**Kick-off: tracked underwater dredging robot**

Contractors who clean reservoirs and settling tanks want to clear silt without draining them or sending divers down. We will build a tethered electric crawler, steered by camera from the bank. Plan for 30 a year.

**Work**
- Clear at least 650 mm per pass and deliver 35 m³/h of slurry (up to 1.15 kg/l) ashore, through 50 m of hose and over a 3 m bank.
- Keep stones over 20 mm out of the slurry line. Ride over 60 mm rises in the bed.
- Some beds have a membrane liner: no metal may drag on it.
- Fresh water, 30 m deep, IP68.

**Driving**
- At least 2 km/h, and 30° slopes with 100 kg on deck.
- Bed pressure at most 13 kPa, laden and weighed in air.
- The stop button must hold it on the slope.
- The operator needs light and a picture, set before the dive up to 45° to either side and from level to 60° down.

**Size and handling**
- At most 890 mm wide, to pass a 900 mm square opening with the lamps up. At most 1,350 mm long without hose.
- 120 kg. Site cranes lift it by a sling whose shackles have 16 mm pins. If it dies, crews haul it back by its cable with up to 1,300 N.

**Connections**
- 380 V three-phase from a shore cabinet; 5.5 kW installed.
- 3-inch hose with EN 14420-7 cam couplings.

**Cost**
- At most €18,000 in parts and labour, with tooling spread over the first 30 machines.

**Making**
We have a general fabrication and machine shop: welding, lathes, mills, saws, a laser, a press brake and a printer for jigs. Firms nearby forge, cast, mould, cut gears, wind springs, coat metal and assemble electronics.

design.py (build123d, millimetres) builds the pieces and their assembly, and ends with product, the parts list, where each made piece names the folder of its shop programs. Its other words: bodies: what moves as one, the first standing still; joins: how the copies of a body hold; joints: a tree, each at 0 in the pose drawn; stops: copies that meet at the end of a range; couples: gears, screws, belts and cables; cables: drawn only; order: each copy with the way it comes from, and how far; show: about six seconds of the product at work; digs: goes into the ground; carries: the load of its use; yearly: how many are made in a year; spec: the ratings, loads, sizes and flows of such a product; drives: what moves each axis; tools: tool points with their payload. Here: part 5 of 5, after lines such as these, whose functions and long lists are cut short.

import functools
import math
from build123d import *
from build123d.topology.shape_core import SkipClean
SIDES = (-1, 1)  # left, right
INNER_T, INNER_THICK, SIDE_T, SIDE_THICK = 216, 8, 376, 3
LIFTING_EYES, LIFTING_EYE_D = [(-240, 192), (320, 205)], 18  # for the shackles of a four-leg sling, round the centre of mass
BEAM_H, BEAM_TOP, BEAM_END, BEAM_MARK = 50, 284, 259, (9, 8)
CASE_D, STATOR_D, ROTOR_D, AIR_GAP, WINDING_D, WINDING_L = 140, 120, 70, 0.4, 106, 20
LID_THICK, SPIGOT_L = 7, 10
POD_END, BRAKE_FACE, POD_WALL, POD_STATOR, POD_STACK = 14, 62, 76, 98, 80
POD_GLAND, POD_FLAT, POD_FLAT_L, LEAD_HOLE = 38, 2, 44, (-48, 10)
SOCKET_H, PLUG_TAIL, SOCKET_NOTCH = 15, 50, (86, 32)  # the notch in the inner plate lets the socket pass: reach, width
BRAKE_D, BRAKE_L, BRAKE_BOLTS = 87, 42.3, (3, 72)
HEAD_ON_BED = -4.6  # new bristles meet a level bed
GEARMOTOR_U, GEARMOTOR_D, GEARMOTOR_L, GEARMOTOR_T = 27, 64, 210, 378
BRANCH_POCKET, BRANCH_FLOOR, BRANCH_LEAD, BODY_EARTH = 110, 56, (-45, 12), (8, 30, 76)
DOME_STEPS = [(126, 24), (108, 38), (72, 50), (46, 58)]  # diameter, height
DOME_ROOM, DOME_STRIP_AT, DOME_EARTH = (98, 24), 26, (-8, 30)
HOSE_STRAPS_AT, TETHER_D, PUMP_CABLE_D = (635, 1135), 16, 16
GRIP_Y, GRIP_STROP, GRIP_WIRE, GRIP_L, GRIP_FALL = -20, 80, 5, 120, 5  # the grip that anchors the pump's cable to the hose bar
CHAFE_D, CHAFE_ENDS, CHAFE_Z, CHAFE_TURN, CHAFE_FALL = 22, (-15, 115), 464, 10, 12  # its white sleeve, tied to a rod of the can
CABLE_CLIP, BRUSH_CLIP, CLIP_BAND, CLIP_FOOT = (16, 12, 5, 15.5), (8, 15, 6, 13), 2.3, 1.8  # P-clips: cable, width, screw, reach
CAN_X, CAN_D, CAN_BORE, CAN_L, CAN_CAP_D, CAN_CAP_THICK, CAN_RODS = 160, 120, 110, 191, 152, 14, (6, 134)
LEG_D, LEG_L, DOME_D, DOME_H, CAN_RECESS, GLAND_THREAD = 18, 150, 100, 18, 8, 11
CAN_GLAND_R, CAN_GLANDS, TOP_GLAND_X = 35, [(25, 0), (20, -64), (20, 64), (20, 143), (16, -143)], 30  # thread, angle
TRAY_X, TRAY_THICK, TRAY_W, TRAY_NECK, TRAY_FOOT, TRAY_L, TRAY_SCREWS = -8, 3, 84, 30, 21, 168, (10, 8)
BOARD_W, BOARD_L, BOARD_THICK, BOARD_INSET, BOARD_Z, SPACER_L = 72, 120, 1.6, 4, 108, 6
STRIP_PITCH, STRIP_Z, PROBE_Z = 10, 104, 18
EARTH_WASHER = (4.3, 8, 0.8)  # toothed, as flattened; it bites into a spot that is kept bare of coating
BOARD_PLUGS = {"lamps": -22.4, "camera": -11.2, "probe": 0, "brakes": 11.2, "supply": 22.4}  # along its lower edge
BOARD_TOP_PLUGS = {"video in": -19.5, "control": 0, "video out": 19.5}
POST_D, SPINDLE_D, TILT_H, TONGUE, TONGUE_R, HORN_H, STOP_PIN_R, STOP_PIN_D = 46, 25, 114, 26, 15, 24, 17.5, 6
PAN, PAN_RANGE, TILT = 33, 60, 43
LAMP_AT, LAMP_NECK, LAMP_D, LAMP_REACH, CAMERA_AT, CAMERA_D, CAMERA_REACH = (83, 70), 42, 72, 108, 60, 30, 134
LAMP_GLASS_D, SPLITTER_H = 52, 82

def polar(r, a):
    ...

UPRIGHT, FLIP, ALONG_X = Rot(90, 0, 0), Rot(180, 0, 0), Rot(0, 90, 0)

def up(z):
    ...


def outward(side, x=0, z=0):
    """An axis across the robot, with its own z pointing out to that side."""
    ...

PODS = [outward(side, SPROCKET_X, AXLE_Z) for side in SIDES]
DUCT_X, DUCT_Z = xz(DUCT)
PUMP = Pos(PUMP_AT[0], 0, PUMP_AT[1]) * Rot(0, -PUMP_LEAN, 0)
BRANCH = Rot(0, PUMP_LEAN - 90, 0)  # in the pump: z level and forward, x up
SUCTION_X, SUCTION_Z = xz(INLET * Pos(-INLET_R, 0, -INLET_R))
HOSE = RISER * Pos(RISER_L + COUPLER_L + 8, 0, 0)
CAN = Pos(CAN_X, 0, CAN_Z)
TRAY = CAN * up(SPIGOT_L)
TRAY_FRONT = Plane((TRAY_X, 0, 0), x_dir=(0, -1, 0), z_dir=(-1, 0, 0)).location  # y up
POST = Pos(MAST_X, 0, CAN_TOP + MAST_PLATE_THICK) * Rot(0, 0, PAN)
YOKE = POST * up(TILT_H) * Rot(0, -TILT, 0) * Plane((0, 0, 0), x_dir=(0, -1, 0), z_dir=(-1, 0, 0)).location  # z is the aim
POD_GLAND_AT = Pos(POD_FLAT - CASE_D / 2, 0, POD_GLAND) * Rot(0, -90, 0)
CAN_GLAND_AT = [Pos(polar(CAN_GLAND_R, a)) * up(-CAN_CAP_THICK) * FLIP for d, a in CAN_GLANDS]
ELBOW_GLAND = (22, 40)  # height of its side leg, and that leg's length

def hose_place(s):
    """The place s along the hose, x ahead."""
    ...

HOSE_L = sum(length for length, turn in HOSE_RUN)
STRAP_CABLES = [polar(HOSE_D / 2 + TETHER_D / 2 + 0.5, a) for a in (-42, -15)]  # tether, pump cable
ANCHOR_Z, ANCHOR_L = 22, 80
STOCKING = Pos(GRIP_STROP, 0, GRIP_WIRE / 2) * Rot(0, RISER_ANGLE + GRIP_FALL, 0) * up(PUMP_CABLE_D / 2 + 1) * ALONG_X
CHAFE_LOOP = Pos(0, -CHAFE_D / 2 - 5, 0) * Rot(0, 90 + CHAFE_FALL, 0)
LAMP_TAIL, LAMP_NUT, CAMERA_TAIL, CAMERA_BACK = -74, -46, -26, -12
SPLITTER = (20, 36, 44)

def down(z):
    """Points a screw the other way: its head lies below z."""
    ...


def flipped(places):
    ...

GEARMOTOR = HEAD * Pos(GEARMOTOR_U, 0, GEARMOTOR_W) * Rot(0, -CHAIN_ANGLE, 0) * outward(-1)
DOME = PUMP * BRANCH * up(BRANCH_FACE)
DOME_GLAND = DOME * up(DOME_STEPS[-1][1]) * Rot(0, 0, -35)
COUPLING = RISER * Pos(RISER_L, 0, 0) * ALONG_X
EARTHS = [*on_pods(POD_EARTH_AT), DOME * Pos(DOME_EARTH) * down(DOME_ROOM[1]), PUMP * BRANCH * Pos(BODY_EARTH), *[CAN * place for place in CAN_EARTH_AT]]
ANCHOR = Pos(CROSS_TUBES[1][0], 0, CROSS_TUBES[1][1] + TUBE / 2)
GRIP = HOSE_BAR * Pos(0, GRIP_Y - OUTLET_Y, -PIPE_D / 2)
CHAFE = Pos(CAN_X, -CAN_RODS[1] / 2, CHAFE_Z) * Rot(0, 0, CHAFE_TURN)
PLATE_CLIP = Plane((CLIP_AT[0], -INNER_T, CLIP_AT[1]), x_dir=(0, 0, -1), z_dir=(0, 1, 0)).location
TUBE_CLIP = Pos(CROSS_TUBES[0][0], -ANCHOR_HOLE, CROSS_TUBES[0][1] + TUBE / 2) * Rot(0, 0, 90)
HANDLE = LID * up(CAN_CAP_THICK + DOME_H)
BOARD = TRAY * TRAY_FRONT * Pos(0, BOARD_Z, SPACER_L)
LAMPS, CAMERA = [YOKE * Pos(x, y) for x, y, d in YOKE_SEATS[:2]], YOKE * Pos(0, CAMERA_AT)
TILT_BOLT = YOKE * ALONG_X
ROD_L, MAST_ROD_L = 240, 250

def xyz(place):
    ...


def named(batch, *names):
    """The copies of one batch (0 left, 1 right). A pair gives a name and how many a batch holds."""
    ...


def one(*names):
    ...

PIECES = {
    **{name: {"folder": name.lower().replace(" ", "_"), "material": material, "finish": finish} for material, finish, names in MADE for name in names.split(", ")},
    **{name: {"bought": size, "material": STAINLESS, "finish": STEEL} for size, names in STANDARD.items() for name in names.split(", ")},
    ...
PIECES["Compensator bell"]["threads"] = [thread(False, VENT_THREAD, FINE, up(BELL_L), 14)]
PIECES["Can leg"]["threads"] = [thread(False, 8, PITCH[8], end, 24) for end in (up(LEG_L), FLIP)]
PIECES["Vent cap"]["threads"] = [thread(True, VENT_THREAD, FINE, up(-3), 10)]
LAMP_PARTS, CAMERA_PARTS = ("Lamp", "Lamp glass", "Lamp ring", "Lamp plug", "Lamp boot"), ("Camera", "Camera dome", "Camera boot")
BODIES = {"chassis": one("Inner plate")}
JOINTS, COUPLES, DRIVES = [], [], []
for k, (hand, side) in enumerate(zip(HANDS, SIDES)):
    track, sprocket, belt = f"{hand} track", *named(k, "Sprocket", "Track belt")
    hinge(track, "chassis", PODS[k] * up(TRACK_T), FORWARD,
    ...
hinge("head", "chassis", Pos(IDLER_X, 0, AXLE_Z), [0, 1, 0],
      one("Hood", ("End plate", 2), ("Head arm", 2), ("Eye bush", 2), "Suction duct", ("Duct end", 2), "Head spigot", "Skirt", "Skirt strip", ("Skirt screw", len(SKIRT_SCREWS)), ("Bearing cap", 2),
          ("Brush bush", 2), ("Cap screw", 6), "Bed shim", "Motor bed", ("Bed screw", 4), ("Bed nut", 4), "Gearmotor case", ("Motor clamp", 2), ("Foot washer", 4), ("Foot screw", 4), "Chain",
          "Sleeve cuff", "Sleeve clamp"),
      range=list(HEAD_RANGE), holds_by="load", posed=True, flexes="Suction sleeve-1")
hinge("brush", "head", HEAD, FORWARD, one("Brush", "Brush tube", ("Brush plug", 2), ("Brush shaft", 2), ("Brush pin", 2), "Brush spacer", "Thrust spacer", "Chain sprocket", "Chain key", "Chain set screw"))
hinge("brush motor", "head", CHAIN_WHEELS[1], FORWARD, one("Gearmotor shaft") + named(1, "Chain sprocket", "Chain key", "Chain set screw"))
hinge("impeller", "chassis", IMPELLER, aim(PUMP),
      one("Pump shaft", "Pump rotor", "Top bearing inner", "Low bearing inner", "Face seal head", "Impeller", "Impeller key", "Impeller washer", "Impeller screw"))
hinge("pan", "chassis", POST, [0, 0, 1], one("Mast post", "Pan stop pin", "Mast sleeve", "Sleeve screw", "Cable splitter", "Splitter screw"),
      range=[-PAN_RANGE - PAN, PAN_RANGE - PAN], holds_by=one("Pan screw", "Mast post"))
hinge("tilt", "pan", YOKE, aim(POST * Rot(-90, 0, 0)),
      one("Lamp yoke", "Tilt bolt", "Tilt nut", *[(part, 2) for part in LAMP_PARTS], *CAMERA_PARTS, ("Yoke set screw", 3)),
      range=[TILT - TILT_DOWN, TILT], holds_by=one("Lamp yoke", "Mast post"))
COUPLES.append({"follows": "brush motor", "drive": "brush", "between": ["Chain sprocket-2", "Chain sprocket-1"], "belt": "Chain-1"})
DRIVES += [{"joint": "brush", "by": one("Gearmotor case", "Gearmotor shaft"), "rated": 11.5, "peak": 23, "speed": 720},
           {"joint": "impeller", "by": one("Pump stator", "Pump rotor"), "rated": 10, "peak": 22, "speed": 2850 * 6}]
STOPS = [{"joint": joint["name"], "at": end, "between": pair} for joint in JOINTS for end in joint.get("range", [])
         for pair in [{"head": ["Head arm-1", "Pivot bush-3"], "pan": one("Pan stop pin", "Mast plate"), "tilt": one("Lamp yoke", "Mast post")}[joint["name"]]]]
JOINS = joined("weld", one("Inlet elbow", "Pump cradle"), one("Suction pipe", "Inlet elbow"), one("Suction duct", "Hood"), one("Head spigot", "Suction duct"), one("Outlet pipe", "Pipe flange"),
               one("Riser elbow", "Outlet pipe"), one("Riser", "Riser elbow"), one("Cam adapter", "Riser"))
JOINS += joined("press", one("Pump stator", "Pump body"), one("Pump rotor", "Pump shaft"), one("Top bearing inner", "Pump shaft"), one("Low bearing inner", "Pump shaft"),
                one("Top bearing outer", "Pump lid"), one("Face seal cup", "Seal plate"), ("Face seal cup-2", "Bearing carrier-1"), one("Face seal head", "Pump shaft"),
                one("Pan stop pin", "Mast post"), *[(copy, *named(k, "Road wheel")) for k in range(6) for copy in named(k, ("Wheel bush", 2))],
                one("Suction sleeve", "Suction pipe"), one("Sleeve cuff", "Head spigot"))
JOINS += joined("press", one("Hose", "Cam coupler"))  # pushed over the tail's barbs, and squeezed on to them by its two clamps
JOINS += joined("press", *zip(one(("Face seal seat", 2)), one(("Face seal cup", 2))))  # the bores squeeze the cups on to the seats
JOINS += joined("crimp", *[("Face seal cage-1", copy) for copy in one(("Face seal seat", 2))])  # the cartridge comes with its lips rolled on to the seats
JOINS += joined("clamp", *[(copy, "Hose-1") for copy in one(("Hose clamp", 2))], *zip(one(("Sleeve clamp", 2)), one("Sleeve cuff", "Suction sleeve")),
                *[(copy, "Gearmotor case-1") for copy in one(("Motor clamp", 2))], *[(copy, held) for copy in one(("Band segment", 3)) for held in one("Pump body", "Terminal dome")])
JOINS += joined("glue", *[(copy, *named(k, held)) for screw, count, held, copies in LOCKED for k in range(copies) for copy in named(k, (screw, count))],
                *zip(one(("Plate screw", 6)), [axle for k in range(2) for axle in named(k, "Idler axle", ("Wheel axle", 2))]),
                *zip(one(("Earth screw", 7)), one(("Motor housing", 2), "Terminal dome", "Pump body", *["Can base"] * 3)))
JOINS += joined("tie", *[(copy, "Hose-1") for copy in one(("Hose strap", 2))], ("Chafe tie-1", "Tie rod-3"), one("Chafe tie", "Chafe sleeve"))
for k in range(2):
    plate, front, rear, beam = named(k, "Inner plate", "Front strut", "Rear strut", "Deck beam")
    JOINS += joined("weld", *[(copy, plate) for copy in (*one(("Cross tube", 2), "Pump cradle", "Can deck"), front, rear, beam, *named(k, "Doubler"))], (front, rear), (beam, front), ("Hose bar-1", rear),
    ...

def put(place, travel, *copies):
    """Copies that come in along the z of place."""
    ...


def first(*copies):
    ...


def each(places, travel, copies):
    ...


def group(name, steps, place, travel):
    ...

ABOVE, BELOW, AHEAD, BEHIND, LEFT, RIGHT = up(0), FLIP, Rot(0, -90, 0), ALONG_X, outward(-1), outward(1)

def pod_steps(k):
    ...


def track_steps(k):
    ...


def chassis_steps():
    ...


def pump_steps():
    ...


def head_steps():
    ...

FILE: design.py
def can_steps():
    tray = [first("Tray-1"), put(BEHIND, 10, "Motor terminals-1"), put(BEHIND, 25, one(("Strip screw", 2))), put(AHEAD, 10, one("Leak probe", ("Board spacer", 4))),
            put(AHEAD, 15, "Strip screw-3"), put(AHEAD, 10, "Control board-1"), put(AHEAD, 15, one(("Board screw", 4)))]
    lid = [first("Can lid-1"), put(BELOW, 20, "Can ring-2"), put(ABOVE, 10, "Small gland-2", one(("Handle post", 2))), put(ABOVE, 10, "Handle bar-1"), put(ABOVE, 95, one(("Handle screw", 2)))]
    yoke = [first("Lamp yoke-1"), *[put(YOKE, 100, named(k, *LAMP_PARTS)) for k in range(2)], put(YOKE, 45, one(*CAMERA_PARTS)),
            put(YOKE * Rot(-90, 0, 0), 12, one(("Yoke set screw", 3)))]
    mast = [first("Mast plate-1"), put(BELOW, 10, "Mast block-1"), put(ABOVE, 25, one(("Block screw", 4))),
            *group("post set", [first("Mast post-1"), put(BELOW, 15, "Pan stop pin-1")], ABOVE, 85), put(BELOW, 10, "Mast sleeve-1"), put(BELOW, 105, "Sleeve screw-1"),
            put(AHEAD, 20, "Pan screw-1"), put(POST * ALONG_X, 15, "Cable splitter-1"), put(POST * ALONG_X, 35, "Splitter screw-1"),
            *group("lamp set", yoke, YOKE * Rot(-90, 0, 0), 60), put(TILT_BOLT, 65, "Tilt bolt-1"), put(TILT_BOLT * FLIP, 15, "Tilt nut-1")]
    can = [first("Can base-1"), put(BELOW, 15, one("Tether gland", ("Can gland", 3), "Small gland")), put(ABOVE, 20, "Can ring-1"),
           *[put(ABOVE, 10, [f"Earth {part}-{k}" for k in (5, 6, 7)]) for part in ("washer", "terminal", "screw")], *group("tray set", tray, ABOVE, 20),
           put(ABOVE, 15, one(("Tray screw", 2))), put(ABOVE, 200, "Can tube-1"), *group("lid set", lid, ABOVE, 20),
           put(ABOVE, ROD_L + 10, "Tie rod-2", "Tie rod-3"), put(BELOW, 25, one(("Rod nut", 2)))]
    return [put(ABOVE, 20, one(("Can leg", 4))), put(BELOW, 25, one(("Leg screw", 4))), *group("junction can", can, ABOVE, 160), *group("mast", mast, ABOVE, 190),
            put(ABOVE, MAST_ROD_L + 10, "Tie rod-1", "Tie rod-4", one(("Mast rod", 2))), put(ABOVE, 15, one(("Dome nut", 6))),
            {"put": ["Chafe tie-1"], "in_place": "tied"}, put(CHAFE * CHAFE_LOOP * FLIP, 125, "Chafe sleeve-1")]


ORDER = [*chassis_steps(), *pod_steps(0), *pod_steps(1), put(ABOVE, 20, "Tether anchor-1"), put(ABOVE, 25, one(("Anchor screw", 2))), put(BELOW, 35, one(("Anchor nut", 2))),
         *track_steps(0), *track_steps(1), *pump_steps(), *head_steps(), *can_steps(),
         *[step for k, way in enumerate((LEFT, RIGHT)) for step in (put(way, 20, named(k, "Side plate")), put(way, 10, named(k, ("Plate washer", 3))), put(way, 25, named(k, ("Plate screw", 3))))],
         *group("hose set", [first("Hose-1"), *each([COUPLING * FLIP] * 2, 45, one(("Hose clamp", 2))[::-1]), {"put": one(("Hose strap", 2)), "in_place": "tied"}], COUPLING, 70)]


# ---------------------------------------------------------------- cables
def cable(d, finish, *way):
    """way: points, places (passed along their z), and the name of a body where the cable goes over to it."""
    body, stops = "chassis", []
    for item in way:
        if isinstance(item, str):
            body = item
        else:
            stops.append((body, item.position, Plane(item).z_dir) if isinstance(item, Location) else (body, Vector(item), None))
    through = []
    for k, (body, point, heading) in enumerate(stops):
        heading = heading or sum(((b[1] - a[1]).normalized() for a, b in zip(stops[max(k - 1, 0):k + 1], stops[max(k, 1):k + 2])), Vector()).normalized()
        through.append([body, [round(v, 2) for v in point], [round(v, 4) for v in heading]])
    return {"d": d, "finish": finish, "through": through}


def inside(frame, *points):
    return [(frame * Pos(point)).position for point in points]


def along_hose(k):
    """Where the tether (0) or the pump's cable (1) lies against the hose, running toward the robot."""
    return [HOSE * hose_place(s) * ALONG_X * Pos(STRAP_CABLES[k]) * FLIP for s in (HOSE_L, *HOSE_STRAPS_AT[::-1])]


def out_of_can(k):
    """Down through a gland in the can's base."""
    return [CAN * CAN_GLAND_AT[k] * up(z) for z in (-CAN_CAP_THICK - SPIGOT_L, 30)]


def ring_mouth(k):
    """Where a core enters one of the earth terminals."""
    return EARTHS[k] * Pos(14, 0, EARTH_WASHER[2] + 2.3) * AHEAD


def in_clip(place, size):
    """Through a P-clip, along its y."""
    return place * Pos(-size[3], 0, size[0] / 2 + CLIP_BAND + 0.1) * outward(1)


JACKET, PALE, GREY, CORE_D = "black rubber", "#e8e0d0 plastic", "#9aa0ac plastic", 2
PHASES, POLES, EARTH = ("brown plastic", "black plastic", "grey plastic"), ("red plastic", "blue plastic"), "green plastic"
ELBOW = DOME_GLAND * up(ELBOW_GLAND[0]) * UPRIGHT
# Rails, all from the shore cabinet, whose stop button drops its contactors and the 24 V rail, so that the motors stop and the brakes close:
#   380 V 3~, 2.7 A a track (5.4 peak), from two inverters: through sine filters, tether cores 1.5 mm2, motor terminals 5 to 10, drive cables, pod plugs, stators
#   380 V 3~, 6.3 A, from the pump's starter: the pale cable, 4 x 2.5 mm2, pump terminals, stator
#   48 V, 5.5 A (11 peak), from the brush controller, which adds the tether's drop of 6 V: tether, motor terminals 3 and 4, brush cable, gear motor
#   24 V, 3.6 A, fed as 27 V for the tether's drop: tether, motor terminals 1 and 2, the board's fuse; its switches feed the lamps (1.7 A) and the brakes (1.7 A), its regulator the camera (12 V, 0.2 A)
#   Signals (lamps on, brakes off, leak alarm) and the video pair, which comes down the mast cable and crosses the board, take the grey leg.
#   They lie in a screen of their own, whose drain wire ends on motor terminal 11; on the board each gate has a capacitor and a zener.
#   Earth: by motor terminal 11 to the can's base, and from there by a core of each drive cable to its pod; by the pale cable to the pump's dome and body.
#   Each rail has its fuse or breaker on shore, and the 380 V rails a 30 mA earth-leakage trip.
CABLES = [
    cable(TETHER_D, JACKET, *along_hose(0), (900, -118, 408), (760, -60, 355), (653, -15, 282), (540, 0, 224), ANCHOR * Pos(ANCHOR_L / 2, 0, ANCHOR_Z) * AHEAD),
    cable(14, JACKET, ANCHOR * Pos(-ANCHOR_L / 2, 0, ANCHOR_Z) * AHEAD, Pos(275, 0, ANCHOR.position.Z + ANCHOR_Z) * AHEAD, *flipped(out_of_can(0))[::-1]),
    cable(8, GREY, ANCHOR * up(ANCHOR_Z + 34), (354, 0, 330), (340, 0, 450), (316, 0, 560), (290, 0, 655), (254, 0, 694), (212, 0, 662),
          *[HANDLE * Pos(TOP_GLAND_X, 0) * down(z) for z in (24, -DOME_H - 6)]),
    cable(PUMP_CABLE_D, PALE, *along_hose(1), (920, -118, 400), (800, -90, 390), (680, -46, 386), *[GRIP * STOCKING * down(z) for z in (GRIP_L, -8)], (360, -36, 420),
          *[CHAFE * CHAFE_LOOP * down(z) for z in CHAFE_ENDS[::-1]], (90, -102, 476), (35, -108, 450), (8, -128, 390), (-25, -160, 320), (-95, -178, 266), in_clip(PLATE_CLIP, CABLE_CLIP),
          (-250, -168, 258), (-292, -105, 305),
          *[ELBOW * down(z) for z in (ELBOW_GLAND[1] + 5, 10)]),
    cable(8, JACKET, *out_of_can(4), (112, -8, 262), (66, 0, 272), (22, -8, 330), (-8, -40, 400), (-50, -86, 452), (-130, -102, 466), (-195, -108, 420), (-212, -116, 355), (-228, -116, 280),
          (-240, -74, 222), in_clip(TUBE_CLIP, BRUSH_CLIP), (-355, -42, 240), "head", (-430, -62, 256), *[GEARMOTOR * up(GEARMOTOR_T - GEARMOTOR_L - z) for z in (50, 24)]),
    cable(12, JACKET, *out_of_can(3), (150, 45, 250), (205, 72, 246), (252, 55, 305), (256, 5, 410), (250, -20, 490), (240, -20, 575), (206, -18, 665), (160, -10, 708), (105, 4, 722),
          "pan", POST * Pos(POST_D / 2 + 10, -7) * down(SPLITTER_H - 12 + SPLITTER[2])),
    cable(5, JACKET, "pan", POST * Pos(POST_D / 2 + 10, 10, SPLITTER_H - 12 + SPLITTER[2]), *inside(POST, (42, 12, TILT_H + 52)), "tilt", CAMERA * up(CAMERA_TAIL - 8), CAMERA * up(CAMERA_TAIL)),
]
for k, side in enumerate(SIDES):
    lamp, pod = LAMPS[1 - k], PODS[k]
    CABLES += [
        cable(6, JACKET, "pan", POST * Pos(POST_D / 2 + 10, side * SPLITTER[1] / 2, SPLITTER_H + 20) * outward(side), *inside(POST, (50, side * 50, TILT_H + 25)),
              "tilt", *inside(YOKE, (-side * 55, LAMP_AT[1] - 32, LAMP_TAIL - 26)), lamp * up(LAMP_TAIL - 4), lamp * up(LAMP_TAIL)),
        cable(12, JACKET, *out_of_can(1 + k), (200, side * 52, 245), (262, side * 54, 215), (300, side * 44, 150), *[pod * POD_GLAND_AT * down(z) for z in (PLUG_TAIL + 10, PLUG_TAIL)]),
        *[cable(CORE_D, colour, pod * POD_GLAND_AT * Pos(0, y) * down(-7), pod * Pos(LEAD_HOLE[0] - 1, y, BRAKE_FACE - 10), pod * Pos(LEAD_HOLE[0], y, POD_STATOR - WINDING_L))
          for colour, y in zip(PHASES, (-2.2, 0, 2.2))],
        *[cable(1.5, colour, pod * POD_GLAND_AT * Pos(-3, y) * down(-7), pod * Pos(-BRAKE_D / 2, y, POD_GLAND - 5) * ALONG_X) for colour, y in zip(POLES, (-2, 2))],
        cable(CORE_D, EARTH, pod * POD_GLAND_AT * Pos(2.5, 2.5) * down(-7), *inside(pod, (-54, 7, BRAKE_FACE - 14)), ring_mouth(k)),
    ]

# in the pump's dome: from the elbow to the terminals, and on to the winding and the earth screw
for k, colour in enumerate((*PHASES, EARTH)):
    y, z = (k - 1.5) * STRIP_PITCH, DOME_ROOM[1] - 6.5
    onward = [*inside(DOME, (DOME_STRIP_AT + 14, 0.8 * y, z - 14), (18, 0.5 * y, -7))]
    onward += [ring_mouth(2)] if colour == EARTH else [*inside(DOME, (-24, 0.3 * y, -16)), *[PUMP * BRANCH * Pos(BRANCH_LEAD[0], 0.25 * y) * down(reach) for reach in (66, 44)]]
    CABLES += [cable(CORE_D, colour, ELBOW * Pos(1.5 * k - 2.2, 0) * down(10), DOME * Pos(0, y / 5) * down(DOME_STEPS[-1][1] + 10), DOME * Pos(0, y / 3) * down(z + 14),
                     DOME * Pos(DOME_STRIP_AT - 9.5, y, z) * ALONG_X),
               cable(CORE_D, colour, DOME * Pos(DOME_STRIP_AT + 9.5, y, z) * ALONG_X, *(onward if colour != EARTH else [*inside(DOME, (DOME_STRIP_AT + 13, y + 10, z), (24, DOME_EARTH[1] + 1, z + 2)), onward[-1]]))]
CABLES.append(cable(CORE_D, EARTH, DOME * Pos(DOME_STRIP_AT + 9.5, 1.5 * STRIP_PITCH, DOME_ROOM[1] - 6.5) * ALONG_X, *inside(DOME, (40, 18, 6), (37, 24, -12)), ring_mouth(3)))


def pole(k, side):
    """A mouth of the motor terminals, pointing out of it."""
    return TRAY * Pos(TRAY_X + TRAY_THICK + 6.5, side * 9.5, STRIP_Z + (k - 5.5) * STRIP_PITCH) * outward(side)


def plug(name, k):
    """A mouth of one of the board's terminals, pointing into it."""
    return BOARD * Pos(BOARD_PLUGS[name] + (k - 0.5) * 5, -BOARD_L / 2 + 3, BOARD_THICK + 4) * Rot(-90, 0, 0)


def top_plug(name, x):
    return BOARD * Pos(BOARD_TOP_PLUGS[name] + x, BOARD_L / 2 - 3, BOARD_THICK + 4) * UPRIGHT


def in_gland(k, core):
    return out_of_can(k)[0] * Pos(polar(2, 60 * core))


def past_tray(side):
    """From behind the tray to its front, beside its neck."""
    return TRAY * Pos(TRAY_X, side * 27, 17) * AHEAD


# in the can: each core of the tether comes to one pole and leaves it for a gland, the board or the earth screw
ONWARD = [(-1, colour, [past_tray(-1), plug("supply", k)]) for k, colour in enumerate(POLES)] + [(-1, colour, [past_tray(-1), in_gland(4, k)]) for k, colour in enumerate(POLES)]
ONWARD += [(side, colour, [in_gland(1 + j, k)]) for j, side in enumerate(SIDES) for k, colour in enumerate(PHASES)]
ONWARD += [(1, EARTH, [*inside(TRAY, (16, 41, 22)), ring_mouth(6)])]
for k, (side, colour, rest) in enumerate(ONWARD):
    z = STRIP_Z + (k - 5.5) * STRIP_PITCH
    CABLES += [cable(CORE_D, colour, in_gland(0, k) * FLIP, *inside(TRAY, (12 + k, -side * 24, z - 16)), pole(k, -side) * FLIP),
               cable(CORE_D, colour, pole(k, side), *inside(TRAY, (7 + k / 2, side * 27, z - 15)), *rest)]
for k, colour in enumerate(POLES):
    CABLES += [cable(1.5, colour, plug("lamps", k) * FLIP, in_gland(3, k)), cable(1.5, colour, plug("camera", k) * FLIP, in_gland(3, k + 2)),
               cable(1.5, colour, plug("probe", k) * FLIP, TRAY * TRAY_FRONT * Pos((k - 0.5) * 12, PROBE_Z + 6, 2) * UPRIGHT),
               *[cable(1.5, colour, plug("brakes", k) * FLIP, *inside(TRAY, (TRAY_X - 17, side * 14, 26)), past_tray(side) * FLIP, in_gland(1 + j, k + 3)) for j, side in enumerate(SIDES)]]
CABLES += [cable(CORE_D, EARTH, in_gland(1 + j, 6) * FLIP, *inside(TRAY, (14, side * 24, 20), (17, side * 13, 14)), ring_mouth(4 + j)) for j, side in enumerate(SIDES)]
SIGNALS = [("yellow plastic", "control", 5), ("white plastic", "control", 0), ("orange plastic", "control", -5), ("violet plastic", "video out", 2.5), ("grey plastic", "video out", -2.5)]
for k, (colour, name, x) in enumerate(SIGNALS):
    CABLES.append(cable(1.5, colour, HANDLE * Pos(TOP_GLAND_X, 0) * Pos(polar(2, 72 * k)) * down(-DOME_H - 6),
                        TRAY * Pos(TRAY_X, -BOARD_TOP_PLUGS[name] - x, 2 * TRAY_THICK + TRAY_L + 7) * AHEAD, top_plug(name, x)))
CABLES.append(cable(1.5, EARTH, HANDLE * Pos(TOP_GLAND_X, 0) * down(-DOME_H - 6), *inside(TRAY, (14, 22, 168)), pole(10, 1) * FLIP))
for k, (colour, name, x) in enumerate(SIGNALS[3:]):
    CABLES.append(cable(1.5, colour, top_plug("video in", x) * FLIP, *inside(TRAY, (-28, 19 - x, 178), (-39, 16 - x, 160), (-39, 16 - x, 70)), in_gland(3, 4 + k)))

product = {
    "name": "Tracked underwater dredging robot",
    "yearly": 30,
    "pieces": PIECES,
    "bodies": BODIES,
    "joins": JOINS,
    "joints": JOINTS,
    "stops": STOPS,
    "couples": COUPLES,
    "drives": DRIVES,
    "tools": [{"on": "Deck beam-1", "at": [0, 0, BEAM_TOP], "payload_kg": 100}],
    "digs": one("Brush", "Skirt"),
    "cables": CABLES,
    "order": ORDER,
    "show": [{"move": {"pan": -PAN, "tilt": 20}, "seconds": 0.8},
             {"light": True, "move": {"head": HEAD_ON_BED, "brush": 360, "impeller": 1440}, "seconds": 0.8},
             {"move": {"left track": 180, "right track": 180, "brush": 1080, "impeller": 4320}, "seconds": 1.2, "steady": True},
             {"move": {"head": 9, "left track": 330, "right track": 330, "brush": 1680, "impeller": 6720}, "seconds": 1, "steady": True},
             {"move": {"head": HEAD_ON_BED, "left track": 480, "right track": 480, "brush": 2280, "impeller": 9120}, "seconds": 1, "steady": True},
             {"move": {"left track": 660, "right track": 300, "brush": 3000, "impeller": 12000}, "seconds": 1.2, "steady": True}],
    "carries": [{"on": one(("Deck beam", 2)), "newtons": 1000}],
    "spec": {"grams": 120000, "size": [None, 890, None], "volts": 380, "watts": 5500, "ip": 68,
             # a jammed track at the inverter's limit, its belt's pull on the roller, the robot hung by its handle or by two of its eyes, or hauled by either cable, and the head driven into a wall
             "loads": [{"joint": "left track", "newton_metres": 160}, {"on": "Apex roller-1", "newtons": 1750}, {"on": "Handle bar-1", "newtons": 1300, "way": [0, 0, 1]},
                       {"on": "Tether anchor-1", "newtons": 1300, "way": [1, 0, 0]}, {"on": "Brush-1", "newtons": 1000, "way": [1, 0, 0]},
                       {"on": "Hose bar-1", "newtons": 1300, "way": [1, 0, 0], "at": xyz(GRIP)},
                       *[{"on": "Inner plate-1", "newtons": 650, "way": [0, 0, 1], "at": [x, -INNER_T - INNER_THICK / 2, z + LIFTING_EYE_D / 2]} for x, z in LIFTING_EYES]],
             "flows": [{"of": "water", "bar": 1.5, "in": [DUCT_X + 5, 0, SUCTION_Z], "out": xyz(HOSE * hose_place(HOSE_L - 10)), "bore": 15}]},
}
